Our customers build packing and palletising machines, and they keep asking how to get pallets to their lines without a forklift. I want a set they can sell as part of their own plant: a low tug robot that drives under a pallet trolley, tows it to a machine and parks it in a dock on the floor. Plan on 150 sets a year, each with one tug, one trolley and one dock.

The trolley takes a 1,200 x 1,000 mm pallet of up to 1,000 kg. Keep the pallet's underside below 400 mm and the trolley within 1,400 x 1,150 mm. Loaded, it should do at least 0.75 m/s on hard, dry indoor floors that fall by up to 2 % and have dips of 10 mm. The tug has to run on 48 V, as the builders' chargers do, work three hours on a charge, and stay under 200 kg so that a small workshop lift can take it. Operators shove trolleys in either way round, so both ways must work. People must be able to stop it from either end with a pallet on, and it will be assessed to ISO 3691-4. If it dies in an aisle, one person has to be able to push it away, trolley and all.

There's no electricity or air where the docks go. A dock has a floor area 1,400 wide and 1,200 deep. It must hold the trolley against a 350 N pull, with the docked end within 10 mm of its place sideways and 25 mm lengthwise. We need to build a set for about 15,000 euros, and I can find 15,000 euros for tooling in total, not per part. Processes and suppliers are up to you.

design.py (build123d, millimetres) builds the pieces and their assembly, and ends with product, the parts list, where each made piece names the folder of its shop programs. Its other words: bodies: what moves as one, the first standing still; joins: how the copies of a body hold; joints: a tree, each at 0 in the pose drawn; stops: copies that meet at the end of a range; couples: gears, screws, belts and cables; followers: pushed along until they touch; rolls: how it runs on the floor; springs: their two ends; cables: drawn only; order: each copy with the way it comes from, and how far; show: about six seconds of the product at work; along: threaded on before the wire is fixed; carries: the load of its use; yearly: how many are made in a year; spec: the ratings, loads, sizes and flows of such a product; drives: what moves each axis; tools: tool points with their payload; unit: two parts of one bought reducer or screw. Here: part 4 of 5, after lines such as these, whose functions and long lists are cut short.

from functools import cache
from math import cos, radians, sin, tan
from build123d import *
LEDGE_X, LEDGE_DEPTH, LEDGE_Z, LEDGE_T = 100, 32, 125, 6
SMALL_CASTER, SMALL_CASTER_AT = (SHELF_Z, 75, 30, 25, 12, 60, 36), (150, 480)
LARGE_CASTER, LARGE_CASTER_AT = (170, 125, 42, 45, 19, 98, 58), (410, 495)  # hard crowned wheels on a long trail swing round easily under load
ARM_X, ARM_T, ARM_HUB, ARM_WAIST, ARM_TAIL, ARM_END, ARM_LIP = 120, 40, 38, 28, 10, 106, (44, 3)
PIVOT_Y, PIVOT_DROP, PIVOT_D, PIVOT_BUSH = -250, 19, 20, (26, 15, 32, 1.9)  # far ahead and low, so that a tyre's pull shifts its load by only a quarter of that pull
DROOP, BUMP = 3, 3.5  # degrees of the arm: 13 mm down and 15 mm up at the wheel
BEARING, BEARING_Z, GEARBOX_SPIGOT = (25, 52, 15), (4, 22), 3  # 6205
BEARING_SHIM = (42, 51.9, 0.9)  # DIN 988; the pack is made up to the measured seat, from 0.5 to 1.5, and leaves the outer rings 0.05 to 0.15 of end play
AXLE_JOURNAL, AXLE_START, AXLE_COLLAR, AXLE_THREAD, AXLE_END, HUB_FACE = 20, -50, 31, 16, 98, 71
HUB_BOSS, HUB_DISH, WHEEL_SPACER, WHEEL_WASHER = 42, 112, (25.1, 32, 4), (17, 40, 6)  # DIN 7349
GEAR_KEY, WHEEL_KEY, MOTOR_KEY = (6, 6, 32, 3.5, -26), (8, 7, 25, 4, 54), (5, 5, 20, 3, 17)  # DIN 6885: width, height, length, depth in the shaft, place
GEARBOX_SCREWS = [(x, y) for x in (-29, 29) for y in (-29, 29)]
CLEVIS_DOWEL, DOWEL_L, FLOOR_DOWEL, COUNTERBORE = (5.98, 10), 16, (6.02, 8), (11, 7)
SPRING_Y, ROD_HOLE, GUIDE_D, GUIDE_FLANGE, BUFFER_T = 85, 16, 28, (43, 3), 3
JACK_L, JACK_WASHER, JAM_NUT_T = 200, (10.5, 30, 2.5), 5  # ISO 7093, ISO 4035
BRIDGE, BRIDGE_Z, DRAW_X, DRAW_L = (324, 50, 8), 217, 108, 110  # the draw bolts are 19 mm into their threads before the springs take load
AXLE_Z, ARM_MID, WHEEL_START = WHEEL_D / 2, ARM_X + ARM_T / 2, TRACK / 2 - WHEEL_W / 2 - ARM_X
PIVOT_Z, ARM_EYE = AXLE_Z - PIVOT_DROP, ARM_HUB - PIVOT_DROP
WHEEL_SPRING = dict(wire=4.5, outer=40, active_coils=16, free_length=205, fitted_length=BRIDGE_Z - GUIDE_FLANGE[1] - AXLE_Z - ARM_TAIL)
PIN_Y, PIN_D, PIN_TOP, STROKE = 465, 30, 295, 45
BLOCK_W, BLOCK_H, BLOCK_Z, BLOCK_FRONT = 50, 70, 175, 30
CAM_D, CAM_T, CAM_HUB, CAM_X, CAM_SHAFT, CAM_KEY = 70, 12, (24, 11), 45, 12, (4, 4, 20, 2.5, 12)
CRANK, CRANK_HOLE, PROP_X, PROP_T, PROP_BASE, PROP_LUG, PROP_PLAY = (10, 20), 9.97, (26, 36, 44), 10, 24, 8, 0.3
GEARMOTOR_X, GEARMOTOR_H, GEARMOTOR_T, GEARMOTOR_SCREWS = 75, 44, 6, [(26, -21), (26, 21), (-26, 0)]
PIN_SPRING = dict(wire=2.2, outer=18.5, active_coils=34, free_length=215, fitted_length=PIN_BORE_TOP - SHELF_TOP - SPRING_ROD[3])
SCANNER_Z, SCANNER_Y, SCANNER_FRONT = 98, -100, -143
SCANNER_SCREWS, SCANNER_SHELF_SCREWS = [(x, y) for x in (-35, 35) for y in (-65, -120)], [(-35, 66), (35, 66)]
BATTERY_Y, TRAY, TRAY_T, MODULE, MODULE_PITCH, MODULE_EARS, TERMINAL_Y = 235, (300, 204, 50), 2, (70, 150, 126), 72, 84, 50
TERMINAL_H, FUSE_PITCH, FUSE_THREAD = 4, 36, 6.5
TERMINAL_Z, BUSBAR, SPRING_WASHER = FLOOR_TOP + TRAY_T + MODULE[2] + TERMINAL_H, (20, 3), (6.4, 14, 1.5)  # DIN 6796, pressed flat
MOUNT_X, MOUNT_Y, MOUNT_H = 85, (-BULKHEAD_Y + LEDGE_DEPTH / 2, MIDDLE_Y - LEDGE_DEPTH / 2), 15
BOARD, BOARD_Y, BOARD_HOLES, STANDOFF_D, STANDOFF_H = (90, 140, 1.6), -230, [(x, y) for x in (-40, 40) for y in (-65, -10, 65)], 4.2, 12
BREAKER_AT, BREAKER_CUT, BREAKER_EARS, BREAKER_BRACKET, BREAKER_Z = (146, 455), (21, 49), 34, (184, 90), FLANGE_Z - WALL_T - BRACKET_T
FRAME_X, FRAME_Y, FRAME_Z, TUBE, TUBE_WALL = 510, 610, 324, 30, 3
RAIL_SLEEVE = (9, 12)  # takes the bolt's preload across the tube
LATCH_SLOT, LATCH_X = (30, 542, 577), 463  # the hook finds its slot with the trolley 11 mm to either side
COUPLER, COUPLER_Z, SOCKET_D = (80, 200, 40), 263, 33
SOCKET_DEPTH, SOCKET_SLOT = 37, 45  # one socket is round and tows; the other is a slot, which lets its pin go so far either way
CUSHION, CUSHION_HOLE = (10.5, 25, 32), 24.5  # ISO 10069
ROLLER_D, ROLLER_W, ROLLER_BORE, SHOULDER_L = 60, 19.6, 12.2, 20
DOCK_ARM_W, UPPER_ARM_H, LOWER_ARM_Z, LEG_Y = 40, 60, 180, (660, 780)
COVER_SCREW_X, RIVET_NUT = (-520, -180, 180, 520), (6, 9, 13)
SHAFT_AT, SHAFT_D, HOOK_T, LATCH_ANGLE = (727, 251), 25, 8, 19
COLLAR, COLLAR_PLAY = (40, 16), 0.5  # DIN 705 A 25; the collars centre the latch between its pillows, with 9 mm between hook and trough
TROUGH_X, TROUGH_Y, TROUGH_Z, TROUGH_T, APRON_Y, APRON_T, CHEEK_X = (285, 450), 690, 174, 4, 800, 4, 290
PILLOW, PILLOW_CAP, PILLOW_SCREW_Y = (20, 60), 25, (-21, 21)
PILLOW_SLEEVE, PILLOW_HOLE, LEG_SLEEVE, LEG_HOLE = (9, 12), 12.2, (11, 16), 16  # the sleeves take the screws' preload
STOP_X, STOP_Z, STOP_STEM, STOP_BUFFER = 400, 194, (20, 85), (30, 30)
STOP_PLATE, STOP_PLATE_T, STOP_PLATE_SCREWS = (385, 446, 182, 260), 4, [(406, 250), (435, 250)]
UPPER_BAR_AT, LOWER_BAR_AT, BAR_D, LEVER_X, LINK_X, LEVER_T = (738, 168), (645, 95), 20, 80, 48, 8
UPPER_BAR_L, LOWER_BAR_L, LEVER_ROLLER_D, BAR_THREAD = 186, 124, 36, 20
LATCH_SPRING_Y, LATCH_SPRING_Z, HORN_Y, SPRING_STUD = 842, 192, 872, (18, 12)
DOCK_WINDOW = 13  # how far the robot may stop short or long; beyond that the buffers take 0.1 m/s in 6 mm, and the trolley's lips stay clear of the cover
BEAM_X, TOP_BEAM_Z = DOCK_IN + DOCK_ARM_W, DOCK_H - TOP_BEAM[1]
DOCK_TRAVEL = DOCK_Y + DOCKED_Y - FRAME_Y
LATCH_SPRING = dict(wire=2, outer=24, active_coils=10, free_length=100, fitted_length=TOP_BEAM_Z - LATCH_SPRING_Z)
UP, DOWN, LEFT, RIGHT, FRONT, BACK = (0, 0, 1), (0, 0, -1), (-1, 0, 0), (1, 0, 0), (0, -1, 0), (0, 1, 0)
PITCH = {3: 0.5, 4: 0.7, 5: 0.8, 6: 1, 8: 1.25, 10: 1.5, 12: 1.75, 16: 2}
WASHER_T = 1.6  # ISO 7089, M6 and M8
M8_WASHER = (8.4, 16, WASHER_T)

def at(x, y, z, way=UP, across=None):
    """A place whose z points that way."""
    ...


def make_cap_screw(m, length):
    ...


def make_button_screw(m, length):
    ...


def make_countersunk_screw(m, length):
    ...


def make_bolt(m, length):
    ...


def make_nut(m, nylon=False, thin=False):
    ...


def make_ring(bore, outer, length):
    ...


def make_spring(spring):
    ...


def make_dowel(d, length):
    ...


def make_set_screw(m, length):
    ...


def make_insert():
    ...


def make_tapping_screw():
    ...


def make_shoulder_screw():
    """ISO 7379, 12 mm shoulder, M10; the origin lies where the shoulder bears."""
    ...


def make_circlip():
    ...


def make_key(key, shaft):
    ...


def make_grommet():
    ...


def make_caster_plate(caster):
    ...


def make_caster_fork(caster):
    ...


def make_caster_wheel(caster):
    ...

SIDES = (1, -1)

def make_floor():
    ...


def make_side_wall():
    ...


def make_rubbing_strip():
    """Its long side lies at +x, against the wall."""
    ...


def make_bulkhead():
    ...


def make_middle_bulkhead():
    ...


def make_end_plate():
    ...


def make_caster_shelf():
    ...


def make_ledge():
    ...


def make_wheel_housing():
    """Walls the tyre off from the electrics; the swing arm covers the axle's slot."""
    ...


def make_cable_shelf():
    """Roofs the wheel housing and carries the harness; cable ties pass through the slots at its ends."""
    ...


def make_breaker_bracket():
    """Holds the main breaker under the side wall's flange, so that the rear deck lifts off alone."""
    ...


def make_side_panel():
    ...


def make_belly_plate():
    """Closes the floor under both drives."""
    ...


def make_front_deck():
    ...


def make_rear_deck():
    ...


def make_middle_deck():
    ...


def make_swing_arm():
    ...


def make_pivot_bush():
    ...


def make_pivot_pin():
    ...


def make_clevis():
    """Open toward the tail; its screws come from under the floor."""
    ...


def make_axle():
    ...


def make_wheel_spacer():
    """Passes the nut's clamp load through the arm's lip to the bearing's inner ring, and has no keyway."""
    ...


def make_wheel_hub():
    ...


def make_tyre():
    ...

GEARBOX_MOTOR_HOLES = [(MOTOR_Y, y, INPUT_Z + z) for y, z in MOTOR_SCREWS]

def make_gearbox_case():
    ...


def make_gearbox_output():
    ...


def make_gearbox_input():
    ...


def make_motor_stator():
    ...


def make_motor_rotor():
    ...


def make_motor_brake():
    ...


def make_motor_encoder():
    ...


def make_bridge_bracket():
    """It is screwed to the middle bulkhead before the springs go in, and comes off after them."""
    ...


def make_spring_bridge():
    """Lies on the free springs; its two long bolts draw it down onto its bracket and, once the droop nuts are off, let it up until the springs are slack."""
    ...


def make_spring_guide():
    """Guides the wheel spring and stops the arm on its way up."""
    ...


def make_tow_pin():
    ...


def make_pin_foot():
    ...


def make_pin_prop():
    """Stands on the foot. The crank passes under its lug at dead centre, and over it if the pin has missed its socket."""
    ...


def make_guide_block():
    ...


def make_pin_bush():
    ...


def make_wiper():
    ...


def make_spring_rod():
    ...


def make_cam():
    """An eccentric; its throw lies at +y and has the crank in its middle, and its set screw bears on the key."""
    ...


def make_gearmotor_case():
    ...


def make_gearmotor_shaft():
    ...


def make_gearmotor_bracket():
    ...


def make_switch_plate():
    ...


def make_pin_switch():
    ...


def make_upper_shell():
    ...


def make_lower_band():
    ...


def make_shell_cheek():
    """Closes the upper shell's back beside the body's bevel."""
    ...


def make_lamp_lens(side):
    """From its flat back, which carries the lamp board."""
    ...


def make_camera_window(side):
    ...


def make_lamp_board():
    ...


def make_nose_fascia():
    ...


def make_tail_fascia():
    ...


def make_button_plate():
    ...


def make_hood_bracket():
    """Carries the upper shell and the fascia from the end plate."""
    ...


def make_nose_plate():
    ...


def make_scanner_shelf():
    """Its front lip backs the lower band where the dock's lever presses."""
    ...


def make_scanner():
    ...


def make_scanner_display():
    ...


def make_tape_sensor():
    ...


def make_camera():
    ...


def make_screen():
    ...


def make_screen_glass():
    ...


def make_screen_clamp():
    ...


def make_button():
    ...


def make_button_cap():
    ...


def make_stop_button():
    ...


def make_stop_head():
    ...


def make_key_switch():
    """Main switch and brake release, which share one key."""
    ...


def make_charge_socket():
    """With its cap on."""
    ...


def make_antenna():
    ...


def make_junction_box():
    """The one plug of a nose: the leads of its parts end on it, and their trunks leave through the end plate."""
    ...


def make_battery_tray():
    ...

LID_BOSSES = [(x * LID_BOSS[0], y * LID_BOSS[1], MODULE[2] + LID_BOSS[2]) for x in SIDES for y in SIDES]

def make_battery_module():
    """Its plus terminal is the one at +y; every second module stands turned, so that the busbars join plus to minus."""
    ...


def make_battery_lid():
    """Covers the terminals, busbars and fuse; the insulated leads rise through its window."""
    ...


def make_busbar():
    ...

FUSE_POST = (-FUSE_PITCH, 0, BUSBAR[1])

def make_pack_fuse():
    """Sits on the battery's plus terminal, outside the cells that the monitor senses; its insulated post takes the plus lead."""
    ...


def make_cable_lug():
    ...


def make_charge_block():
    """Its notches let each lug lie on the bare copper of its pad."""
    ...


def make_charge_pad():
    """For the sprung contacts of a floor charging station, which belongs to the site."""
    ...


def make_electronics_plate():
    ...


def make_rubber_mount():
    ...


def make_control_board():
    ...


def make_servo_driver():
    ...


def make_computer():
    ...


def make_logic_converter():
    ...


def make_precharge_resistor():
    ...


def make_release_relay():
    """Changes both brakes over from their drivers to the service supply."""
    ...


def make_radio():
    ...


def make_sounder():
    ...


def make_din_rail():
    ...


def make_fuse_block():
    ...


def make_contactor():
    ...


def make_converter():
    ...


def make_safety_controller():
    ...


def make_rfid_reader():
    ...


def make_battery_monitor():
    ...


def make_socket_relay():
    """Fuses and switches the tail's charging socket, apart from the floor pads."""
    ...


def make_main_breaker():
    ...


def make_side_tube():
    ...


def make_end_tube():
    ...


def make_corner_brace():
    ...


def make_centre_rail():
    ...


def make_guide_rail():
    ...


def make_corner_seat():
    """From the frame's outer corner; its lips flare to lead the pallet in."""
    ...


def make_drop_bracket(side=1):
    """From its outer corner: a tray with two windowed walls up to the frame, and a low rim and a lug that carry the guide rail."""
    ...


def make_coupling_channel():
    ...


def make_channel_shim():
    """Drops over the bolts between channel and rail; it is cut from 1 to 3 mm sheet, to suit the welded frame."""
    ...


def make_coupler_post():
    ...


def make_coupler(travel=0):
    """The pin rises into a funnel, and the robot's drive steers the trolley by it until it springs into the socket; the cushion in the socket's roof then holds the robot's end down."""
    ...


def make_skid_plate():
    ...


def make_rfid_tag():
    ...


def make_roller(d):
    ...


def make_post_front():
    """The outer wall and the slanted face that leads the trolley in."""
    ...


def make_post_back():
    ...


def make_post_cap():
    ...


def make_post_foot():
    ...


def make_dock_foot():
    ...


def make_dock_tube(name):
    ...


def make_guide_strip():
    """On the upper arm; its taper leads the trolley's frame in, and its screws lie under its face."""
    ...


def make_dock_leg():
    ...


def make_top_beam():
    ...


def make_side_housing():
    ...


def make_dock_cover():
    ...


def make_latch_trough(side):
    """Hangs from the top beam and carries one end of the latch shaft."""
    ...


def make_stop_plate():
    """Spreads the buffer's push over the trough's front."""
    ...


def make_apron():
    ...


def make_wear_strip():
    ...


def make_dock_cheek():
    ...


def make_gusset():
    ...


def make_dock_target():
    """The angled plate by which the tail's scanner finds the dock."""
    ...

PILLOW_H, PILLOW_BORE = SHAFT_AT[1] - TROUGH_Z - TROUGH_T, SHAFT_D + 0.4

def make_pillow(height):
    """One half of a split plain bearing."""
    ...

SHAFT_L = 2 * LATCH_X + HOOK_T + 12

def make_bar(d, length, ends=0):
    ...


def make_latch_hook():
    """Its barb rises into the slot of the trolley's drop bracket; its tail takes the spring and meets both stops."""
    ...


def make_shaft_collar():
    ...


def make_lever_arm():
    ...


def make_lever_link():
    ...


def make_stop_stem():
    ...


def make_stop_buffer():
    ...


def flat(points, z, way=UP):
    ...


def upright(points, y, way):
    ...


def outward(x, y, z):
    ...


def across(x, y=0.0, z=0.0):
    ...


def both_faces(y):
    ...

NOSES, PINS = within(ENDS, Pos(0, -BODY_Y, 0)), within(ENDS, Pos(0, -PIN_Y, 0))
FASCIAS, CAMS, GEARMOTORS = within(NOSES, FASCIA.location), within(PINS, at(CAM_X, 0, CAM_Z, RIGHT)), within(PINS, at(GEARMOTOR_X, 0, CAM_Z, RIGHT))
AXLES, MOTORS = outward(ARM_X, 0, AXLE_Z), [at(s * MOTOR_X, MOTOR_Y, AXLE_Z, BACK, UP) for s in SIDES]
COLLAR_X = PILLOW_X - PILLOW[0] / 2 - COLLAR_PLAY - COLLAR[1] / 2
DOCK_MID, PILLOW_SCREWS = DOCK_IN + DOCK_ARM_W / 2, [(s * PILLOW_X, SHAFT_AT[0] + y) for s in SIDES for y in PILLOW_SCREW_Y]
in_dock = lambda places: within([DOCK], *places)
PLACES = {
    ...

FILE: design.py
    "Pillow sleeve": in_dock(flat(PILLOW_SCREWS, TROUGH_Z + TROUGH_T)),
    "Pillow washer": in_dock(flat(PILLOW_SCREWS, SHAFT_AT[1] + PILLOW_CAP)),
    "Pillow screw": in_dock(flat(PILLOW_SCREWS, SHAFT_AT[1] + PILLOW_CAP + WASHER_T)),
    "Pillow nut": in_dock(flat(PILLOW_SCREWS, TROUGH_Z, DOWN)),
    "Stop plate": in_dock(both_faces(TROUGH_Y - STOP_PLATE_T / 2)),
    "Stop plate screw": in_dock(upright([(s * x, z) for s in SIDES for x, z in STOP_PLATE_SCREWS], TROUGH_Y - STOP_PLATE_T, FRONT)),
    "Stop stem": in_dock(at(s * STOP_X, TROUGH_Y - STOP_PLATE_T - STOP_STEM[1] / 2, STOP_Z, FRONT) for s in SIDES),
    "Stop stem screw": in_dock(at(s * STOP_X, TROUGH_Y + TROUGH_T, STOP_Z, BACK) for s in SIDES),
    "Stop buffer": in_dock(at(s * STOP_X, TROUGH_Y - STOP_PLATE_T - STOP_STEM[1], STOP_Z, FRONT) for s in SIDES),
    "Latch shaft": in_dock([at(0, *SHAFT_AT, RIGHT)]),
    "Shaft collar": in_dock(across(COLLAR_X, *SHAFT_AT)),
    "Collar screw": in_dock(Pos(s * COLLAR_X, SHAFT_AT[0], SHAFT_AT[1] + SHAFT_D / 2 + 8) for s in SIDES),
    "Latch hook": in_dock(across(LATCH_X)),
    "Lever arm": in_dock(across(LEVER_X)),
    "Lever link": in_dock(across(LINK_X)),
    "Upper bar": in_dock([at(0, *UPPER_BAR_AT, RIGHT)]),
    "Lower bar": in_dock([at(0, *LOWER_BAR_AT, RIGHT)]),
    "Lever roller": in_dock(outward(LOWER_BAR_L / 2 + 0.2, *LOWER_BAR_AT)),
    "Lever roller screw": in_dock(outward(LOWER_BAR_L / 2, *LOWER_BAR_AT)),
    "Latch spring": in_dock(Pos(s * LATCH_X, LATCH_SPRING_Y, LATCH_SPRING_Z) for s in SIDES),
    "Spring stud": in_dock(Pos(s * LATCH_X, LATCH_SPRING_Y, TOP_BEAM_Z - SPRING_STUD[1] / 2) for s in SIDES),
}


def placed(name, piece):
    return [place * piece for place in PLACES[name]]


if __name__ == "__main__":
    assembly = Compound(children=[
        *placed("Floor plate", make_floor()),  # Floor plate
        *placed("Side wall", make_side_wall()),  # Side wall
        *placed("Rubbing strip", make_rubbing_strip()),  # Rubbing strip
        *placed("Bulkhead", make_bulkhead()),  # Bulkhead
        *placed("Middle bulkhead", make_middle_bulkhead()),  # Middle bulkhead
        *placed("End plate", make_end_plate()),  # End plate
        *placed("Caster shelf", make_caster_shelf()),  # Caster shelf
        *placed("Ledge", make_ledge()),  # Ledge
        *placed("Wheel housing", make_wheel_housing()),  # Wheel housing
        *placed("Cable shelf", make_cable_shelf()),  # Cable shelf
        *placed("Breaker bracket", make_breaker_bracket()),  # Breaker bracket
        *placed("Grommet", make_grommet()),  # Grommet
        *placed("Side panel", make_side_panel()),  # Side panel
        *placed("Panel screw", make_button_screw(5, 8)),  # Panel screw
        *placed("Belly plate", make_belly_plate()),  # Belly plate
        *placed("Belly screw", make_button_screw(5, 10)),  # Belly screw
        *placed("Front deck", make_front_deck()),  # Front deck
        *placed("Middle deck", make_middle_deck()),  # Middle deck
        *placed("Rear deck", make_rear_deck()),  # Rear deck
        *placed("Deck screw", make_countersunk_screw(5, 10)),  # Deck screw
        *placed("Small caster plate", make_caster_plate(SMALL_CASTER)),  # Small caster plate
        *placed("Small caster fork", make_caster_fork(SMALL_CASTER)),  # Small caster fork
        *placed("Small caster wheel", make_caster_wheel(SMALL_CASTER)),  # Small caster wheel
        *placed("Small caster screw", make_cap_screw(8, 12)),  # Small caster screw
        *placed("Swing arm", make_swing_arm()),  # Swing arm
        *placed("Pivot bush", make_pivot_bush()),  # Pivot bush
        *placed("Clevis", make_clevis()),  # Clevis
        *placed("Clevis dowel", make_dowel(6, DOWEL_L)),  # Clevis dowel
        *placed("Clevis screw", make_button_screw(8, 30)),  # Clevis screw
        *placed("Pivot pin", make_pivot_pin()),  # Pivot pin
        *placed("Circlip", make_circlip()),  # Circlip
        *placed("Axle", make_axle()),  # Axle
        *placed("Bearing inner ring", make_ring(BEARING[0], 33.6, BEARING[2])),  # Bearing inner ring
        *placed("Bearing outer ring", make_ring(33.7, BEARING[1], BEARING[2])),  # Bearing outer ring
        *placed("Bearing shim", make_ring(*BEARING_SHIM)),  # Bearing shim
        *placed("Gear key", make_key(GEAR_KEY, AXLE_JOURNAL)),  # Gear key
        *placed("Wheel key", make_key(WHEEL_KEY, BEARING[0])),  # Wheel key
        *placed("Wheel spacer", make_wheel_spacer()),  # Wheel spacer
        *placed("Wheel hub", make_wheel_hub()),  # Wheel hub
        *placed("Tyre", make_tyre()),  # Tyre
        *placed("Wheel washer", make_ring(*WHEEL_WASHER)),  # Wheel washer
        *placed("Wheel nut", make_nut(16, nylon=True)),  # Wheel nut
        *placed("Gearbox case", make_gearbox_case()),  # Gearbox case
        *placed("Gearbox output", make_gearbox_output()),  # Gearbox output
        *placed("Gearbox input", make_gearbox_input()),  # Gearbox input
        *placed("Gearbox screw", make_cap_screw(6, 45)),  # Gearbox screw
        *placed("Motor stator", make_motor_stator()),  # Motor stator
        *placed("Motor rotor", make_motor_rotor()),  # Motor rotor
        *placed("Motor brake", make_motor_brake()),  # Motor brake
        *placed("Motor encoder", make_motor_encoder()),  # Motor encoder
        *placed("Motor key", make_key(MOTOR_KEY, 14)),  # Motor key
        *placed("Motor screw", make_cap_screw(5, 16)),  # Motor screw
        *placed("Wheel spring", make_spring(WHEEL_SPRING)),  # Wheel spring
        *placed("Spring guide", make_spring_guide()),  # Spring guide
        *placed("Spring bridge", make_spring_bridge()),  # Spring bridge
        *placed("Bridge bracket", make_bridge_bracket()),  # Bridge bracket
        *placed("Bridge screw", make_cap_screw(6, 10)),  # Bridge screw
        *placed("Draw washer", make_ring(*M8_WASHER)),  # Draw washer
        *placed("Draw bolt", make_bolt(8, DRAW_L)),  # Draw bolt
        *placed("Droop buffer", make_ring(9.7, GUIDE_D, BUFFER_T)),  # Droop buffer
        *placed("Droop washer", make_ring(*JACK_WASHER)),  # Droop washer
        *placed("Droop nut", make_nut(10, nylon=True)),  # Droop nut
        *placed("Jacking bolt", make_bolt(10, JACK_L)),  # Jacking bolt
        *placed("Jacking nut", make_nut(10, thin=True)),  # Jacking nut
        *placed("Guide block", make_guide_block()),  # Guide block
        *placed("Block screw", make_cap_screw(8, 25)),  # Block screw
        *placed("Pin bush", make_pin_bush()),  # Pin bush
        *placed("Wiper", make_wiper()),  # Wiper
        *placed("Foot dowel", make_dowel(10, 80)),  # Foot dowel
        *placed("Tow pin", make_tow_pin()),  # Tow pin
        *placed("Pin foot", make_pin_foot()),  # Pin foot
        *placed("Pin prop", make_pin_prop()),  # Pin prop
        *placed("Prop screw", make_cap_screw(4, 16)),  # Prop screw
        *placed("Pin spring", make_spring(PIN_SPRING)),  # Pin spring
        *placed("Spring rod", make_spring_rod()),  # Spring rod
        *placed("Rod screw", make_cap_screw(6, 20)),  # Rod screw
        *placed("Cam", make_cam()),  # Cam
        *placed("Cam key", make_key(CAM_KEY, CAM_SHAFT)),  # Cam key
        *placed("Crank dowel", make_dowel(*CRANK)),  # Crank dowel
        *placed("Cam screw", make_set_screw(5, 6)),  # Cam screw
        *placed("Gearmotor case", make_gearmotor_case()),  # Gearmotor case
        *placed("Gearmotor shaft", make_gearmotor_shaft()),  # Gearmotor shaft
        *placed("Gearmotor screw", make_cap_screw(5, 12)),  # Gearmotor screw
        *placed("Gearmotor bracket", make_gearmotor_bracket()),  # Gearmotor bracket
        *placed("Bracket screw", make_cap_screw(8, 12)),  # Bracket screw
        *placed("Switch plate", make_switch_plate()),  # Switch plate
        *placed("Switch plate screw", make_cap_screw(5, 12)),  # Switch plate screw
        *placed("Pin switch", make_pin_switch()),  # Pin switch
        *placed("Switch nut", make_nut(8, thin=True)),  # Switch nut
        *placed("Upper shell", make_upper_shell()),  # Upper shell
        *placed("Shell cheek", make_shell_cheek()),  # Shell cheek
        *placed("Lower band", make_lower_band()),  # Lower band
        *placed("Band screw", make_button_screw(4, 8)),  # Band screw
        *placed("Left lens", make_lamp_lens(1)),  # Left lens
        *placed("Right lens", make_lamp_lens(-1)),  # Right lens
        *placed("Lamp board", make_lamp_board()),  # Lamp board
        *placed("Lamp screw", make_tapping_screw()),  # Lamp screw
        *placed("Left window", make_camera_window(1)),  # Left window
        *placed("Right window", make_camera_window(-1)),  # Right window
        *placed("Nose fascia", make_nose_fascia()),  # Nose fascia
        *placed("Tail fascia", make_tail_fascia()),  # Tail fascia
        *placed("Fascia insert", make_insert()),  # Fascia insert
        *placed("Fascia screw", make_cap_screw(4, 12)),  # Fascia screw
        *placed("Hood bracket", make_hood_bracket()),  # Hood bracket
        *placed("Hood screw", make_cap_screw(5, 12)),  # Hood screw
        *placed("Screen", make_screen()),  # Screen
        *placed("Screen glass", make_screen_glass()),  # Screen glass
        *placed("Screen clamp", make_screen_clamp()),  # Screen clamp
        *placed("Button plate", make_button_plate()),  # Button plate
        *placed("Button", make_button()),  # Button
        *placed("Start cap", make_button_cap()),  # Start cap
        *placed("Reset cap", make_button_cap()),  # Reset cap
        *placed("Halt cap", make_button_cap()),  # Halt cap
        *placed("Stop button", make_stop_button()),  # Stop button
        *placed("Stop head", make_stop_head()),  # Stop head
        *placed("Key switch", make_key_switch()),  # Key switch
        *placed("Release switch", make_key_switch()),  # Release switch
        *placed("Charge socket", make_charge_socket()),  # Charge socket
        *placed("Ring nut", make_ring(22, 29, 5)),  # Ring nut
        *placed("Antenna", make_antenna()),  # Antenna
        *placed("Antenna nut", make_ring(16, 24, 5)),  # Antenna nut
        *placed("Nose plate", make_nose_plate()),  # Nose plate
        *placed("Nose plate screw", make_cap_screw(6, 10)),  # Nose plate screw
        *placed("Scanner shelf", make_scanner_shelf()),  # Scanner shelf
        *placed("Scanner shelf screw", make_cap_screw(6, 10)),  # Scanner shelf screw
        *placed("Scanner", make_scanner()),  # Scanner
        *placed("Scanner display", make_scanner_display()),  # Scanner display
        *placed("Scanner screw", make_cap_screw(5, 12)),  # Scanner screw
        *placed("Tape sensor", make_tape_sensor()),  # Tape sensor
        *placed("Camera", make_camera()),  # Camera
        *placed("Sensor screw", make_cap_screw(3, 6)),  # Sensor screw
        *placed("Junction box", make_junction_box()),  # Junction box
        *placed("Junction screw", make_cap_screw(4, 8)),  # Junction screw
        *placed("Battery tray", make_battery_tray()),  # Battery tray
        *placed("Battery module", make_battery_module()),  # Battery module
        *placed("Module screw", make_cap_screw(6, 20)),  # Module screw
        *placed("Busbar", make_busbar()),  # Busbar
        *placed("Pack fuse", make_pack_fuse()),  # Pack fuse
        *placed("Battery lug", make_cable_lug()),  # Battery lug
        *placed("Terminal washer", make_ring(*SPRING_WASHER)),  # Terminal washer
        *placed("Terminal screw", make_cap_screw(6, 12)),  # Terminal screw
        *placed("Fuse washer", make_ring(*SPRING_WASHER)),  # Fuse washer
        *placed("Fuse screw", make_cap_screw(6, 10)),  # Fuse screw
        *placed("Battery lid", make_battery_lid()),  # Battery lid
        *placed("Lid screw", make_button_screw(4, 10)),  # Lid screw
        *placed("Battery monitor", make_battery_monitor()),  # Battery monitor
        *placed("Socket relay", make_socket_relay()),  # Socket relay
        *placed("RFID reader", make_rfid_reader()),  # RFID reader
        *placed("Wall unit screw", make_button_screw(4, 6)),  # Wall unit screw
        *placed("Main breaker", make_main_breaker()),  # Main breaker
        *placed("Breaker screw", make_button_screw(4, 10)),  # Breaker screw
        *placed("Charge block", make_charge_block()),  # Charge block
        *placed("Charge block screw", make_cap_screw(6, 20)),  # Charge block screw
        *placed("Charge washer", make_ring(6.4, 12, WASHER_T)),  # Charge washer
        *placed("Charge pad", make_charge_pad()),  # Charge pad
        *placed("Charge lug", make_cable_lug()),  # Charge lug
        *placed("Pad screw", make_cap_screw(6, 20)),  # Pad screw
        *placed("Lug screw", make_cap_screw(6, 16)),  # Lug screw
        *placed("Sounder", make_sounder()),  # Sounder
        *placed("Radio", make_radio()),  # Radio
        *placed("Shelf unit screw", make_button_screw(4, 8)),  # Shelf unit screw
        *placed("Rubber mount", make_rubber_mount()),  # Rubber mount
        *placed("Electronics plate", make_electronics_plate()),  # Electronics plate
        *placed("Mount screw", make_cap_screw(6, 10)),  # Mount screw
        *placed("Standoff", make_ring(3, STANDOFF_D, STANDOFF_H)),  # Standoff
        *placed("Control board", make_control_board()),  # Control board
        *placed("Board screw", make_cap_screw(3, 6)),  # Board screw
        *placed("Servo driver", make_servo_driver()),  # Servo driver
        *placed("Computer", make_computer()),  # Computer
        *placed("Logic converter", make_logic_converter()),  # Logic converter
        *placed("Precharge resistor", make_precharge_resistor()),  # Precharge resistor
        *placed("Release relay", make_release_relay()),  # Release relay
        *placed("Unit screw", make_button_screw(4, 6)),  # Unit screw
        *placed("DIN rail", make_din_rail()),  # DIN rail
        *placed("Rail screw", make_button_screw(4, 6)),  # Rail screw
        *placed("Fuse block", make_fuse_block()),  # Fuse block
        *placed("Contactor", make_contactor()),  # Contactor
        *placed("Converter", make_converter()),  # Converter
        *placed("Safety controller", make_safety_controller()),  # Safety controller
        *placed("Side tube", make_side_tube()),  # Side tube
        *placed("End tube", make_end_tube()),  # End tube
        *placed("Corner brace", make_corner_brace()),  # Corner brace
        *placed("Centre rail", make_centre_rail()),  # Centre rail
        *placed("Rail sleeve", make_ring(*RAIL_SLEEVE, TUBE)),  # Rail sleeve
        *placed("Corner seat", make_corner_seat()),  # Corner seat
        *placed("Drop bracket A", make_drop_bracket(1)),  # Drop bracket A
        *placed("Drop bracket B", make_drop_bracket(-1)),  # Drop bracket B
        *placed("Guide rail", make_guide_rail()),  # Guide rail
        *placed("Guide roller", make_roller(ROLLER_D)),  # Guide roller
        *placed("Guide roller screw", make_shoulder_screw()),  # Guide roller screw
        *placed("Skid plate", make_skid_plate()),  # Skid plate
        *placed("RFID tag", make_rfid_tag()),  # RFID tag
        *placed("Tag screw", make_cap_screw(3, 6)),  # Tag screw
        *placed("Front channel", make_coupling_channel()),  # Front channel
        *placed("Rear channel", make_coupling_channel()),  # Rear channel
        *placed("Channel shim", make_channel_shim()),  # Channel shim
        *placed("Channel bolt", make_button_screw(8, 50)),  # Channel bolt
        *placed("Channel nut", make_nut(8, nylon=True)),  # Channel nut
        *placed("Coupler", make_coupler()),  # Coupler
        *placed("Slotted coupler", make_coupler(SOCKET_SLOT)),  # Slotted coupler
        *placed("Pin cushion", make_ring(*CUSHION)),  # Pin cushion
        *placed("Coupler post", make_coupler_post()),  # Coupler post
        *placed("Coupler bolt", make_cap_screw(8, 45)),  # Coupler bolt
        *placed("Large caster plate", make_caster_plate(LARGE_CASTER)),  # Large caster plate
        *placed("Large caster fork", make_caster_fork(LARGE_CASTER)),  # Large caster fork
        *placed("Large caster wheel", make_caster_wheel(LARGE_CASTER)),  # Large caster wheel
        *placed("Large caster screw", make_button_screw(8, 20)),  # Large caster screw
        *placed("Large caster nut", make_nut(8, nylon=True)),  # Large caster nut
        *placed("Post front", make_post_front()),  # Post front
        *placed("Post back", make_post_back()),  # Post back
        *placed("Post cap", make_post_cap()),  # Post cap
        *placed("Post foot", make_post_foot()),  # Post foot
        *placed("Upper arm", make_dock_tube("upper arm")),  # Upper arm
        *placed("Lower arm", make_dock_tube("lower arm")),  # Lower arm
        *placed("Guide strip", make_guide_strip()),  # Guide strip
        *placed("Guide strip screw", make_countersunk_screw(5, 30)),  # Guide strip screw
        *placed("Dock leg", make_dock_leg()),  # Dock leg
        *placed("Leg sleeve", make_ring(*LEG_SLEEVE, DOCK_ARM_W)),  # Leg sleeve
        *placed("Dock foot", make_dock_foot()),  # Dock foot
        *placed("Side housing", make_side_housing()),  # Side housing
        *placed("Side bolt", make_bolt(10, 60)),  # Side bolt
        *placed("Side nut", make_nut(10, nylon=True)),  # Side nut
        *placed("Top beam", make_top_beam()),  # Top beam
        *placed("Low beam", make_dock_tube("low beam")),  # Low beam
        *placed("Stub leg", make_dock_tube("stub")),  # Stub leg
        *placed("Pedestal", make_dock_tube("pedestal")),  # Pedestal
        *placed("Gusset", make_gusset()),  # Gusset
        *placed("Target arm", make_dock_tube("target arm")),  # Target arm
        *placed("Dock target", make_dock_target()),  # Dock target
        *placed("Dock cover", make_dock_cover()),  # Dock cover
        *placed("Rivet nut", make_ring(*RIVET_NUT)),  # Rivet nut
        *placed("Cover screw", make_button_screw(6, 12)),  # Cover screw
        *placed("Left trough", make_latch_trough(1)),  # Left trough
        *placed("Right trough", make_latch_trough(-1)),  # Right trough
        *placed("Apron", make_apron()),  # Apron
        *placed("Wear strip", make_wear_strip()),  # Wear strip
        *placed("Strip screw", make_button_screw(8, 20)),  # Strip screw
        *placed("Strip nut", make_nut(8, nylon=True)),  # Strip nut
        *placed("Dock cheek", make_dock_cheek()),  # Dock cheek
        *placed("Pillow block", make_pillow(PILLOW_H)),  # Pillow block
        *placed("Pillow cap", make_pillow(PILLOW_CAP)),  # Pillow cap
        *placed("Pillow sleeve", make_ring(*PILLOW_SLEEVE, PILLOW_H + PILLOW_CAP)),  # Pillow sleeve
        *placed("Pillow washer", make_ring(*M8_WASHER)),  # Pillow washer
        *placed("Pillow screw", make_cap_screw(8, 120)),  # Pillow screw
        *placed("Pillow nut", make_nut(8, nylon=True)),  # Pillow nut
        *placed("Stop plate", make_stop_plate()),  # Stop plate
        *placed("Stop plate screw", make_button_screw(6, 8)),  # Stop plate screw
        *placed("Stop stem", make_stop_stem()),  # Stop stem
        *placed("Stop stem screw", make_cap_screw(8, 20)),  # Stop stem screw
        *placed("Stop buffer", make_stop_buffer()),  # Stop buffer
        *placed("Latch shaft", make_bar(SHAFT_D, SHAFT_L)),  # Latch shaft
        *placed("Shaft collar", make_shaft_collar()),  # Shaft collar
        *placed("Collar screw", make_set_screw(8, 8)),  # Collar screw
        *placed("Latch hook", make_latch_hook()),  # Latch hook
        *placed("Lever arm", make_lever_arm()),  # Lever arm
        *placed("Lever link", make_lever_link()),  # Lever link
        *placed("Upper bar", make_bar(BAR_D, UPPER_BAR_L)),  # Upper bar
        *placed("Lower bar", make_bar(BAR_D, LOWER_BAR_L, 10)),  # Lower bar
        *placed("Lever roller", make_roller(LEVER_ROLLER_D)),  # Lever roller
        *placed("Lever roller screw", make_shoulder_screw()),  # Lever roller screw
        *placed("Latch spring", make_spring(LATCH_SPRING)),  # Latch spring
        *placed("Spring stud", make_bar(*SPRING_STUD)),  # Spring stud
    ])


# ---- What is made and what is bought
STEEL, STRONG_STEEL, STAINLESS, ALUMINIUM, ACETAL = "mild steel S235", "structural steel S355", "stainless steel 304", "aluminium 6061-T6", "acetal (POM)"
DARK, GREY, RED, ZINC = "#35383b paint", "#46494c paint", "#d2201f paint", "zinc steel"
PLASTIC, TREAD, AMBER, SMOKED = "#25292b plastic", "#2a2626 plastic", "#ffab1e plastic", "#0e0e10 plastic"
SMALL_CASTER_UNIT, LARGE_CASTER_UNIT = "swivel castor 75 mm, 150 kg, polyamide wheel", "swivel castor 125 mm, 350 kg, 45 mm trail, crowned wheel of black polyamide, ball bearings"
MOTOR = "brushless servo motor 48 V 400 W, 3000 rpm, 1.27 N m, 60 mm flange, with 24 V 2 N m spring brake and two-channel encoder"
GEARBOX = "right-angle planetary gearbox 30:1, 80 N m peak, hollow shaft 20 mm"
GEARMOTOR = "worm gear motor 24 V 60 W, 200:1, 15 rpm, 12 N m, self-locking, 1 kN across its shaft"
SCREEN_UNIT, SCANNER = "touchscreen 7 inch, 12 V 6 W, with panel clamps", "safety laser scanner 275 degrees, 3 m, 24 V 4 W"
BUTTON, STOP_UNIT, LUG = "push button 22 mm, 24 V 2 A", "emergency stop button 22 mm, three break contacts, 24 V 2 A", "cable lug 6 mm2, M6"


def made(folder, material, finish, **more):
    return dict(folder=folder, material=material, finish=finish, **more)


def male(d, pitch, to):
    return [{"male": True, "d": d, "pitch": pitch, "from": [0, 0, 0], "to": [0, 0, to]}]


def female(d, starts, way, depth, pitch=None):
    return [{"male": False, "d": d, "pitch": pitch or PITCH[d], "from": list(Vector(p)), "to": list(Vector(p) + Vector(way) * depth)} for p in starts]


PIECES = {
    "Floor plate": made("floor_plate", STEEL, DARK),
    "Side wall": made("side_wall", STEEL, DARK),
    "Rubbing strip": made("rubbing_strip", STEEL, DARK),
    "Bulkhead": made("bulkhead", STEEL, DARK),
    "Middle bulkhead": made("middle_bulkhead", STEEL, DARK),
    "End plate": made("end_plate", STEEL, DARK),
    "Caster shelf": made("caster_shelf", STEEL, DARK),
    "Ledge": made("ledge", STEEL, DARK),
    "Wheel housing": made("wheel_housing", STEEL, DARK),
    "Cable shelf": made("cable_shelf", STEEL, DARK),
    "Breaker bracket": made("breaker_bracket", STEEL, DARK),
    "Grommet": dict(bought="open grommet 40 x 4", finish="black rubber", material="rubber EPDM"),
    "Side panel": made("side_panel", STEEL, GREY),
    "Panel screw": dict(bought="ISO7380 M5x8", finish="blackened steel"),
    "Belly plate": made("belly_plate", STEEL, DARK),
    "Belly screw": dict(bought="ISO7380 M5x10"),
    "Front deck": made("front_deck", STEEL, GREY),
    "Middle deck": made("middle_deck", STEEL, GREY),
    "Rear deck": made("rear_deck", STEEL, GREY),
    "Deck screw": dict(bought="ISO10642 M5x10", finish="blackened steel"),
    "Small caster plate": dict(bought=SMALL_CASTER_UNIT, finish=ZINC, grams=380),
    "Small caster fork": dict(bought=SMALL_CASTER_UNIT, finish=ZINC, grams=330),
    "Small caster wheel": dict(bought=SMALL_CASTER_UNIT, finish=TREAD, grams=220),
    "Small caster screw": dict(bought="ISO4762 M8x12"),
    "Swing arm": made("swing_arm", ALUMINIUM, "aluminium"),
    "Pivot bush": made("pivot_bush", "phosphor bronze", "bronze"),
    "Clevis": made("clevis", ALUMINIUM, "aluminium"),
    "Clevis dowel": dict(bought="ISO2338 6x16"),
    "Clevis screw": dict(bought="ISO7380 M8x30"),
    "Pivot pin": made("pivot_pin", "alloy steel 42CrMo4", "blackened steel"),
    "Circlip": dict(bought="circlip DIN 471 20 x 1.2", finish="blackened steel", material="spring steel"),
    "Axle": made("axle", "alloy steel 42CrMo4", "blackened steel"),
    "Bearing inner ring": dict(bought="BEARING 6205"),
    "Bearing outer ring": dict(bought="BEARING 6205"),
    "Bearing shim": dict(bought="pack of shim rings DIN 988 42 x 52", finish="steel", material="steel DC01"),
    "Gear key": dict(bought="parallel key DIN 6885 A 6x6x32", finish="steel", material="steel C45"),
    "Wheel key": dict(bought="parallel key DIN 6885 A 8x7x25", finish="steel", material="steel C45"),
    "Wheel spacer": made("wheel_spacer", "steel C45", "blackened steel"),
    "Wheel hub": made("wheel_hub", STEEL, ZINC),
    "Tyre": dict(bought="press-on band 160 x 45 on 130, high-grip polyurethane 80 Shore A on a steel ring, 250 kg", finish="#b8231f plastic", grams=750),
    "Wheel washer": dict(bought="heavy washer DIN 7349 M16", finish=ZINC, material="steel C45"),
    "Wheel nut": dict(bought="ISO7040 M16"),
    "Gearbox case": dict(bought=GEARBOX, finish="aluminium", grams=1700, threads=female(6, GEARBOX_SCREWS, DOWN, 15) + female(5, GEARBOX_MOTOR_HOLES, RIGHT, 12)),
    "Gearbox output": dict(bought=GEARBOX, finish="steel", grams=620),
    "Gearbox input": dict(bought=GEARBOX, finish="steel", grams=280),
    "Gearbox screw": dict(bought="ISO4762 M6x45"),
    "Motor stator": dict(bought=MOTOR, finish="black paint", grams=1000),
    "Motor rotor": dict(bought=MOTOR, finish="steel", grams=480),
    "Motor brake": dict(bought=MOTOR, finish="black paint", grams=420),
    "Motor encoder": dict(bought=MOTOR, finish=PLASTIC, grams=90),
    "Motor key": dict(bought="parallel key DIN 6885 A 5x5x20", finish="steel", material="steel C45"),
    "Motor screw": dict(bought="ISO4762 M5x16"),
    "Wheel spring": made("wheel_spring", "spring steel", "blackened steel"),
    "Spring guide": made("spring_guide", ACETAL, "white plastic"),
    "Spring bridge": made("spring_bridge", STEEL, DARK),
    "Bridge bracket": made("bridge_bracket", STEEL, DARK),
    "Bridge screw": dict(bought="ISO4762 M6x10"),
    "Draw washer": dict(bought="ISO7089 M8"),
    "Draw bolt": dict(bought="ISO4017 M8x110"),
    "Droop buffer": dict(bought="rubber buffer ring 28 x 10 x 3", finish="black rubber", material="rubber NR"),
    "Droop washer": dict(bought="large washer ISO 7093 M10", finish=ZINC, material=STEEL),
    "Droop nut": dict(bought="ISO7040 M10"),
    "Jacking bolt": dict(bought="ISO4017 M10x200"),
    "Jacking nut": dict(bought="ISO4035 M10"),
    "Guide block": made("guide_block", ALUMINIUM, "aluminium"),
    "Block screw": dict(bought="ISO4762 M8x25"),
    "Pin bush": made("pin_bush", "phosphor bronze", "bronze"),
    "Wiper": dict(bought="rod wiper 30 x 42 x 7, metal-cased", finish="black rubber", material="rubber NBR"),
    "Foot dowel": dict(bought="ISO2338 10x80"),
    "Tow pin": made("tow_pin", "alloy steel 42CrMo4", "steel"),
    "Pin foot": made("pin_foot", "wear steel 450 HB", "blackened steel"),
    "Pin prop": made("pin_prop", "alloy steel 42CrMo4", "blackened steel"),
    "Prop screw": dict(bought="ISO4762 M4x16"),
    "Pin spring": made("pin_spring", "spring steel", "blackened steel"),
    "Spring rod": made("spring_rod", "free-cutting steel 11SMnPb30", ZINC),
    "Rod screw": dict(bought="ISO4762 M6x20"),
    "Cam": made("cam", "alloy steel 42CrMo4", "blackened steel"),
    "Cam key": dict(bought="parallel key DIN 6885 A 4x4x20", finish="steel", material="steel C45"),
    "Crank dowel": dict(bought="hardened dowel ISO 8734 10 m6 x 20", finish="steel", material="bearing steel 100Cr6"),

    "Cam screw": dict(bought="ISO4026 M5x6"),
    "Gearmotor case": dict(bought=GEARMOTOR, finish="aluminium", grams=1200, threads=female(5, GEARMOTOR_SCREWS, UP, 10)),
    "Gearmotor shaft": dict(bought=GEARMOTOR, finish="steel", grams=130),
    "Gearmotor screw": dict(bought="ISO4762 M5x12"),
    "Gearmotor bracket": made("gearmotor_bracket", STEEL, ZINC),
    "Bracket screw": dict(bought="ISO4762 M8x12"),
    "Switch plate": made("switch_plate", STEEL, ZINC),
    "Switch plate screw": dict(bought="ISO4762 M5x12"),
    "Pin switch": dict(bought="inductive sensor M8 x 1, 24 V PNP, 2 mm", finish="steel", grams=9, threads=male(8, 1, 26)),
    "Switch nut": dict(bought="ISO4035 M8x1"),
    "Upper shell": made("upper_shell", "ABS", RED),
    "Shell cheek": made("shell_cheek", "ABS", RED),
    "Lower band": made("lower_band", "ABS", RED, inside="black paint"),
    "Band screw": dict(bought="ISO7380 M4x8"),
    "Left lens": made("left_lens", "PETG", AMBER),
    "Right lens": made("right_lens", "PETG", AMBER),
    "Lamp board": made("lamp_board", "FR4", "white plastic"),
    "Lamp screw": dict(bought="TAPPING 2.9x9.5"),
    "Left window": made("left_window", "resin", SMOKED),
    "Right window": made("right_window", "resin", SMOKED),
    "Nose fascia": made("nose_fascia", "ABS", PLASTIC),
    "Tail fascia": made("tail_fascia", "ABS", PLASTIC),
    "Fascia insert": dict(bought="INSERT M4x6"),
    "Fascia screw": dict(bought="ISO4762 M4x12"),
    "Hood bracket": made("hood_bracket", STRONG_STEEL, DARK),
    "Hood screw": dict(bought="ISO4762 M5x12"),
    "Screen": dict(bought=SCREEN_UNIT, finish="black plastic", grams=520),
    "Screen glass": dict(bought=SCREEN_UNIT, finish="#4a4a4e plastic", grams=40),
    "Screen clamp": dict(bought=SCREEN_UNIT, finish=ZINC, grams=12),
    "Button plate": made("button_plate", "aluminium 5052-H32", RED),
    "Button": dict(bought=BUTTON, finish="chrome", grams=30, threads=male(22, 1, -16)),
    "Start cap": dict(bought=BUTTON, finish="#35a83c plastic", grams=2),
    "Reset cap": dict(bought=BUTTON, finish="#ffd34a plastic", grams=2),
    "Halt cap": dict(bought=BUTTON, finish="#c8181c plastic", grams=2),
    "Stop button": dict(bought=STOP_UNIT, finish="#e8b020 plastic", grams=45, threads=male(22, 1, -16)),
    "Stop head": dict(bought=STOP_UNIT, finish="#c8181c plastic", grams=12),
    "Key switch": dict(bought="key switch 22 mm, 24 V 2 A, changeover, key free only at off", finish="black plastic", grams=45, threads=male(22, 1, -16)),
    "Release switch": dict(bought="key switch 22 mm, 24 V 2 A, stays put, key free only at off, keyed alike with the main switch", finish="black plastic", grams=45, threads=male(22, 1, -16)),
    "Charge socket": dict(bought="charging socket 22 mm with cap, pilot contact and two signal contacts, 60 V 10 A", finish="black plastic", grams=30, threads=male(22, 1, -16)),
    "Ring nut": dict(bought="ring nut M22 x 1", finish="black plastic", grams=3, threads=female(22, [(0, 0)], UP, 5, 1)),
    "Antenna": dict(bought="puck antenna 2.4 and 5 GHz", finish=PLASTIC, grams=130, threads=male(16, 1.5, -18)),
    "Antenna nut": dict(bought="ring nut M16 x 1.5", finish="black plastic", grams=2, threads=female(16, [(0, 0)], UP, 5, 1.5)),
    "Nose plate": made("nose_plate", STEEL, DARK),
    "Nose plate screw": dict(bought="ISO4762 M6x10"),
    "Scanner shelf": made("scanner_shelf", STEEL, DARK),
    "Scanner shelf screw": dict(bought="ISO4762 M6x10"),
    "Scanner": dict(bought=SCANNER, finish="#1c1d22 plastic", grams=660, threads=female(5, [(x, y - SCANNER_Y) for x, y in SCANNER_SCREWS], UP, 10)),
    "Scanner display": dict(bought=SCANNER, finish="#22e838 plastic", grams=5),
    "Scanner screw": dict(bought="ISO4762 M5x12"),
    "Tape sensor": dict(bought="magnetic tape sensor 180 mm, 24 V 1 W, CAN", finish=PLASTIC, grams=250),
    "Camera": dict(bought="camera 12 V 2 W, Ethernet", finish="black plastic", grams=90),
    "Sensor screw": dict(bought="ISO4762 M3x6"),
    "Junction box": dict(bought="sensor junction box with hybrid plug, 60 V 16 A", finish="black plastic", grams=180),
    "Junction screw": dict(bought="ISO4762 M4x8"),
    "Battery tray": made("battery_tray", STEEL, DARK),
    "Battery module": dict(bought="lithium LFP battery module 12.8 V 20 Ah with thermistor and fused cell taps", finish="#2f5fa8 plastic", grams=2700,
                           threads=female(6, [(0, s * TERMINAL_Y, MODULE[2] + TERMINAL_H) for s in SIDES], DOWN, 12) + female(4, LID_BOSSES, DOWN, 10)),
    "Module screw": dict(bought="ISO4762 M6x20"),
    "Busbar": made("busbar", "copper", "copper"),
    "Pack fuse": dict(bought="battery terminal fuse 80 V DC 40 A in its holder, M6", finish="light grey plastic", grams=60, threads=female(6, [FUSE_POST], DOWN, FUSE_THREAD)),
    "Battery lug": dict(bought=LUG, finish="copper", material="copper"),
    "Terminal washer": dict(bought="conical spring washer DIN 6796 M6", finish=ZINC, material="spring steel"),
    "Terminal screw": dict(bought="ISO4762 M6x12"),
    "Fuse washer": dict(bought="conical spring washer DIN 6796 M6", finish=ZINC, material="spring steel"),
    "Fuse screw": dict(bought="ISO4762 M6x10"),
    "Battery lid": made("battery_lid", "ABS", "black plastic"),
    "Lid screw": dict(bought="ISO7380 M4x10"),
    "Battery monitor": dict(bought="battery management and protection unit 16S 48 V 60 A with main relay, charge relay fused at 25 A, and 24 V 2 A service output", finish=PLASTIC, grams=420),
    "Socket relay": dict(bought="housed charge relay 60 V DC 16 A with a 10 A fuse and a pilot input", finish=PLASTIC, grams=150),
    "RFID reader": dict(bought="RFID reader 13.56 MHz, 12 V 2 W", finish=PLASTIC, grams=300),
    "Wall unit screw": dict(bought="ISO7380 M4x6"),
    "Main breaker": dict(bought="main switch and circuit breaker 80 V DC 30 A, flush rocker", finish=PLASTIC, grams=120, threads=female(4, [(0, s * BREAKER_EARS) for s in SIDES], DOWN, 8)),
    "Breaker screw": dict(bought="ISO7380 M4x10"),
    "Charge block": made("charge_block", "phenolic laminate", "#6b4423 plastic"),
    "Charge block screw": dict(bought="ISO4762 M6x20"),
    "Charge washer": dict(bought="ISO7089 M6"),
    "Charge pad": made("charge_pad", "copper", "copper"),
    "Charge lug": dict(bought=LUG, finish="copper", material="copper"),
    "Pad screw": dict(bought="ISO4762 M6x20"),
    "Lug screw": dict(bought="ISO4762 M6x16"),
    "Sounder": dict(bought="buzzer 24 V 2 W", finish=PLASTIC, grams=160),
    "Radio": dict(bought="Wi-Fi client with Ethernet switch, 12 V 6 W over its Ethernet lead", finish="aluminium", grams=320),
    "Shelf unit screw": dict(bought="ISO7380 M4x8"),
    "Rubber mount": dict(bought="anti-vibration mount 20 x 15, M6 stud and M6 thread", finish="black rubber", grams=16, threads=male(6, 1, -LEDGE_T) + female(6, [(0, 0, MOUNT_H)], DOWN, 8)),
    "Electronics plate": made("electronics_plate", "aluminium 5052-H32", "aluminium"),
    "Mount screw": dict(bought="ISO4762 M6x10"),
    "Standoff": dict(bought="STANDOFF M3x12"),
    "Control board": made("control_board", "FR4", "#1f6b3a plastic"),
    "Board screw": dict(bought="ISO4762 M3x6"),
    "Servo driver": dict(bought="servo motor driver 48 V 12 A, 25 A peak, 24 V logic supply, CAN, safe torque off, brake output", finish="black paint", grams=480),
    "Computer": dict(bought="fanless industrial computer 12 V 25 W", finish="aluminium", grams=900),
    "Logic converter": dict(bought="DC/DC converter 48 V to 24 V 240 W, stabilised", finish="aluminium", grams=330),
    "Precharge resistor": dict(bought="housed resistor 100 ohm 50 W", finish="aluminium", grams=40),
    "Release relay": dict(bought="housed relay 24 V 6 A, force-guided changeover contacts for two two-pole circuits", finish="light grey plastic", grams=110),
    "Unit screw": dict(bought="ISO7380 M4x6"),
    "DIN rail": dict(bought="mounting rail EN 60715 35 x 7.5, 310 long", finish=ZINC, material="galvanised steel DX51D"),
    "Rail screw": dict(bought="ISO7380 M4x6"),
    "Fuse block": dict(bought="fuse and distribution block 60 V DC: 25 A, 7.5 A and 3 A on one bar, 7.5 A, 3 A and 3 A on the other, with minus bar", finish="light grey plastic", grams=260),
    "Contactor": dict(bought="DC contactor 60 V 63 A, 24 V coil, with mirror contact", finish="light grey plastic", grams=280),
    "Converter": dict(bought="DC/DC converter 48 V to 12 V 60 W", finish="#2f5fa8 plastic", grams=200),
    "Safety controller": dict(bought="safety controller 24 V 5 W, two channels, with two encoder inputs and 8 A relay contacts", finish="yellow plastic", grams=380),
    "Side tube": made("side_tube", STRONG_STEEL, DARK),
    "End tube": made("end_tube", STRONG_STEEL, DARK),
    "Corner brace": made("corner_brace", STRONG_STEEL, DARK),
    "Centre rail": made("centre_rail", STRONG_STEEL, DARK),
    "Rail sleeve": made("rail_sleeve", STEEL, DARK),
    "Corner seat": made("corner_seat", STRONG_STEEL, DARK),
    "Drop bracket A": made("drop_bracket_a", STRONG_STEEL, DARK),
    "Drop bracket B": made("drop_bracket_b", STRONG_STEEL, DARK),
    "Guide rail": made("guide_rail", STEEL, DARK),
    "Guide roller": made("guide_roller", ACETAL, PLASTIC),
    "Guide roller screw": dict(bought="shoulder screw ISO 7379 12 x 20, M10", finish=ZINC, material="bolt steel 23MnB4", threads=male(10, 1.5, -16)),
    "Skid plate": made("skid_plate", STEEL, GREY),
    "RFID tag": dict(bought="RFID tag for metal, on its spacer", finish="black plastic", grams=18),
    "Tag screw": dict(bought="ISO4762 M3x6"),
    "Front channel": made("coupling_channel", STEEL, GREY),
    "Rear channel": made("coupling_channel", STEEL, GREY),
    "Channel shim": made("channel_shim", STEEL, ZINC),
    "Channel bolt": dict(bought="ISO7380 M8x50", finish=ZINC),
    "Channel nut": dict(bought="ISO7040 M8"),
    "Coupler": made("coupler", "steel C45", "blackened steel"),
    "Slotted coupler": made("slotted_coupler", "steel C45", "blackened steel"),
    "Pin cushion": dict(bought="elastomer spring ISO 10069 25 x 32, polyurethane 80 Shore A, 110 N/mm", finish="black rubber", material="TPU"),
    "Coupler post": made("coupler_post", STEEL, "blackened steel"),
    "Coupler bolt": dict(bought="ISO4762 M8x45", finish=ZINC),
    "Large caster plate": dict(bought=LARGE_CASTER_UNIT, finish=ZINC, grams=450),
    "Large caster fork": dict(bought=LARGE_CASTER_UNIT, finish=ZINC, grams=750),
    "Large caster wheel": dict(bought=LARGE_CASTER_UNIT, finish=TREAD, grams=600),
    "Large caster screw": dict(bought="ISO7380 M8x20", finish="blackened steel"),
    "Large caster nut": dict(bought="ISO7040 M8"),
    "Post front": made("post_front", STEEL, DARK),
    "Post back": made("post_back", STEEL, DARK),
    "Post cap": made("post_cap", STEEL, DARK),
    "Post foot": made("post_foot", STEEL, DARK),
    "Upper arm": made("upper_arm", STEEL, DARK),
    "Lower arm": made("lower_arm", STEEL, DARK),
    "Guide strip": made("guide_strip", ACETAL, PLASTIC),
    "Guide strip screw": dict(bought="ISO10642 M5x30", finish="blackened steel"),
    "Dock leg": made("dock_leg", STEEL, DARK),
    "Leg sleeve": made("leg_sleeve", STEEL, DARK),
    "Dock foot": made("dock_foot", STEEL, DARK),
    "Side housing": made("side_housing", STEEL, DARK),
    "Side bolt": dict(bought="ISO4017 M10x60", finish=ZINC),
    "Side nut": dict(bought="ISO7040 M10"),
    "Top beam": made("top_beam", STEEL, DARK),
    "Low beam": made("low_beam", STEEL, DARK),
    "Stub leg": made("stub_leg", STEEL, DARK),
    "Pedestal": made("pedestal", STEEL, DARK),
    "Gusset": made("gusset", STEEL, GREY),
    "Target arm": made("target_arm", STEEL, DARK),
    "Dock target": made("dock_target", STEEL, DARK),
    "Dock cover": made("dock_cover", STEEL, GREY),
    "Rivet nut": dict(bought="blind rivet nut M6, flush head", finish=ZINC, material=STEEL, threads=female(6, [(0, 0)], UP, RIVET_NUT[2])),
    "Cover screw": dict(bought="ISO7380 M6x12", finish="blackened steel"),
    "Left trough": made("left_trough", STEEL, DARK),
    "Right trough": made("right_trough", STEEL, DARK),
    "Apron": made("apron", STEEL, DARK),
    "Wear strip": made("wear_strip", STEEL, ZINC),
    "Strip screw": dict(bought="ISO7380 M8x20", finish=ZINC),
    "Strip nut": dict(bought="ISO7040 M8"),
    "Dock cheek": made("dock_cheek", STEEL, DARK),
    "Pillow block": made("pillow_block", ACETAL, "black plastic"),
    "Pillow cap": made("pillow_cap", ACETAL, "black plastic"),
    "Pillow sleeve": made("pillow_sleeve", STAINLESS, "stainless steel"),
    "Pillow washer": dict(bought="ISO7089 M8"),
    "Pillow screw": dict(bought="ISO4762 M8x120"),
    "Pillow nut": dict(bought="ISO7040 M8"),
    "Stop plate": made("stop_plate", STEEL, DARK),
    "Stop plate screw": dict(bought="ISO7380 M6x8", finish=ZINC),
    "Stop stem": made("stop_stem", "free-cutting steel 11SMnPb30", ZINC),
    "Stop stem screw": dict(bought="ISO4762 M8x20"),
    "Stop buffer": dict(bought="rubber buffer 30 x 30 with M8 stud", finish="black rubber", grams=45, threads=male(8, 1.25, -16)),
    "Latch shaft": made("latch_shaft", STAINLESS, "stainless steel"),
    "Shaft collar": dict(bought="shaft collar DIN 705 A 25", finish="stainless steel", material=STAINLESS, threads=female(8, [(0, SHAFT_D / 2, 0)], BACK, (COLLAR[0] - SHAFT_D) / 2)),
    "Collar screw": dict(bought="ISO4026 M8x8"),
    "Latch hook": made("latch_hook", STRONG_STEEL, DARK),
    "Lever arm": made("lever_arm", STEEL, DARK),
    "Lever link": made("lever_link", STAINLESS, "stainless steel"),
    "Upper bar": made("upper_bar", STAINLESS, "stainless steel"),
    "Lower bar": made("lower_bar", STAINLESS, "stainless steel"),
    "Lever roller": made("lever_roller", ACETAL, "white plastic"),
    "Lever roller screw": dict(bought="shoulder screw ISO 7379 12 x 20, M10", finish=ZINC, material="bolt steel 23MnB4", threads=male(10, 1.5, -16)),
    "Latch spring": made("latch_spring", "spring steel", "blackened steel"),
    "Spring stud": made("spring_stud", STEEL, DARK),
}


# ---- Copies by name
def every(*names):
    return [f"{name}-{k + 1}" for name in names for k in range(len(PLACES[name]))]


def share(k, *names, of=2):
    """The copies that belong to the k-th of several like units."""
    return [f"{name}-{i + 1}" for name in names for i in range(len(PLACES[name])) if i * of // len(PLACES[name]) == k]


def place_of(copy):
    name, _, number = copy.rpartition("-")
    return PLACES[name][int(number) - 1]


def spot(place, *point):
    return tuple((place * Pos(*(point or (0, 0, 0)))).position)


def heading(place, way=UP):
    return tuple(round(v, 6) + 0.0 for v in Vector(spot(place, *way)) - place.position)


def paired(a, b, how):
    """Each copy of a with the copy of b that carries it."""
    return [[copy, every(b)[k * len(PLACES[b]) // len(PLACES[a])], how] for k, copy in enumerate(every(a))]


def welded(copies, others):
    return [[a, b, "weld"] for a in copies for b in others]


def between(first, last):
    names = list(PLACES)
    return names[names.index(first):names.index(last) + 1]


# ---- Bodies and joints
HANDS, PLACES_ALONG = ("left", "right"), ("front", "rear")
WHEELS = [f"{hand} wheel" for hand in HANDS]
CAM_JOINTS = [f"{end} cam" for end in PLACES_ALONG]
BODIES, JOINTS = {"chassis": ["Floor plate-1"]}, []


def joint(name, on, copies, place, axis=UP, kind="hinge", **more):
    BODIES[name] = copies
    JOINTS.append({"name": name, "type": kind, "on": on, "moves": name, "at": spot(place), "axis": axis, **more})


for k, hand in enumerate(HANDS):
    arm = f"{hand} arm"
    joint(arm, "chassis", share(k, "Swing arm", "Pivot bush", "Bearing outer ring", "Bearing shim", "Gearbox case", "Gearbox screw", "Motor stator", "Motor brake", "Motor encoder", "Motor screw"),
          Pos(SIDES[k] * ARM_MID, PIVOT_Y, PIVOT_Z), RIGHT, range=[-DROOP, BUMP])  # in a dip of the floor the spring presses the wheel down, as far as its buffer
    joint(WHEELS[k], arm, share(k, "Axle", "Bearing inner ring", "Gear key", "Wheel key", "Wheel spacer", "Wheel hub", "Tyre", "Wheel washer", "Wheel nut", "Gearbox output"), AXLES[k] * Pos(0, 0, ARM_T / 2), RIGHT)
    joint(f"{hand} rotor", arm, share(k, "Motor rotor", "Motor key", "Gearbox input"), MOTORS[k], BACK)
for k, end in enumerate(PLACES_ALONG):
    joint(CAM_JOINTS[k], "chassis", share(k, "Cam", "Cam key", "Crank dowel", "Cam screw", "Gearmotor shaft"), GEARMOTORS[k], heading(CAMS[k]))
    joint(f"{end} pin", "chassis", share(k, "Tow pin", "Pin foot", "Pin prop", "Prop screw"), PINS[k] * Pos(0, 0, BLOCK_Z + BLOCK_H / 2), kind="slide", range=[-STROKE, 0])

TROLLEY_MOVING = ("Guide roller", "Large caster fork", "Large caster wheel")
LATCH = between("Latch shaft", "Lower bar") + ["Lever roller screw"]
CLEAR_OF_DOCK, PINS_DOWN = 300, dict.fromkeys(CAM_JOINTS, 180)
joint("trolley", "chassis", every(*[n for n in between("Side tube", "Large caster nut") if n not in TROLLEY_MOVING]), Pos(0, 0, COUPLER_Z), BACK, "slide",
      range=[0, DOCK_TRAVEL + DOCK_WINDOW + CLEAR_OF_DOCK], comes_out=True, after={**PINS_DOWN, "dock": CLEAR_OF_DOCK, "latch": LATCH_ANGLE})
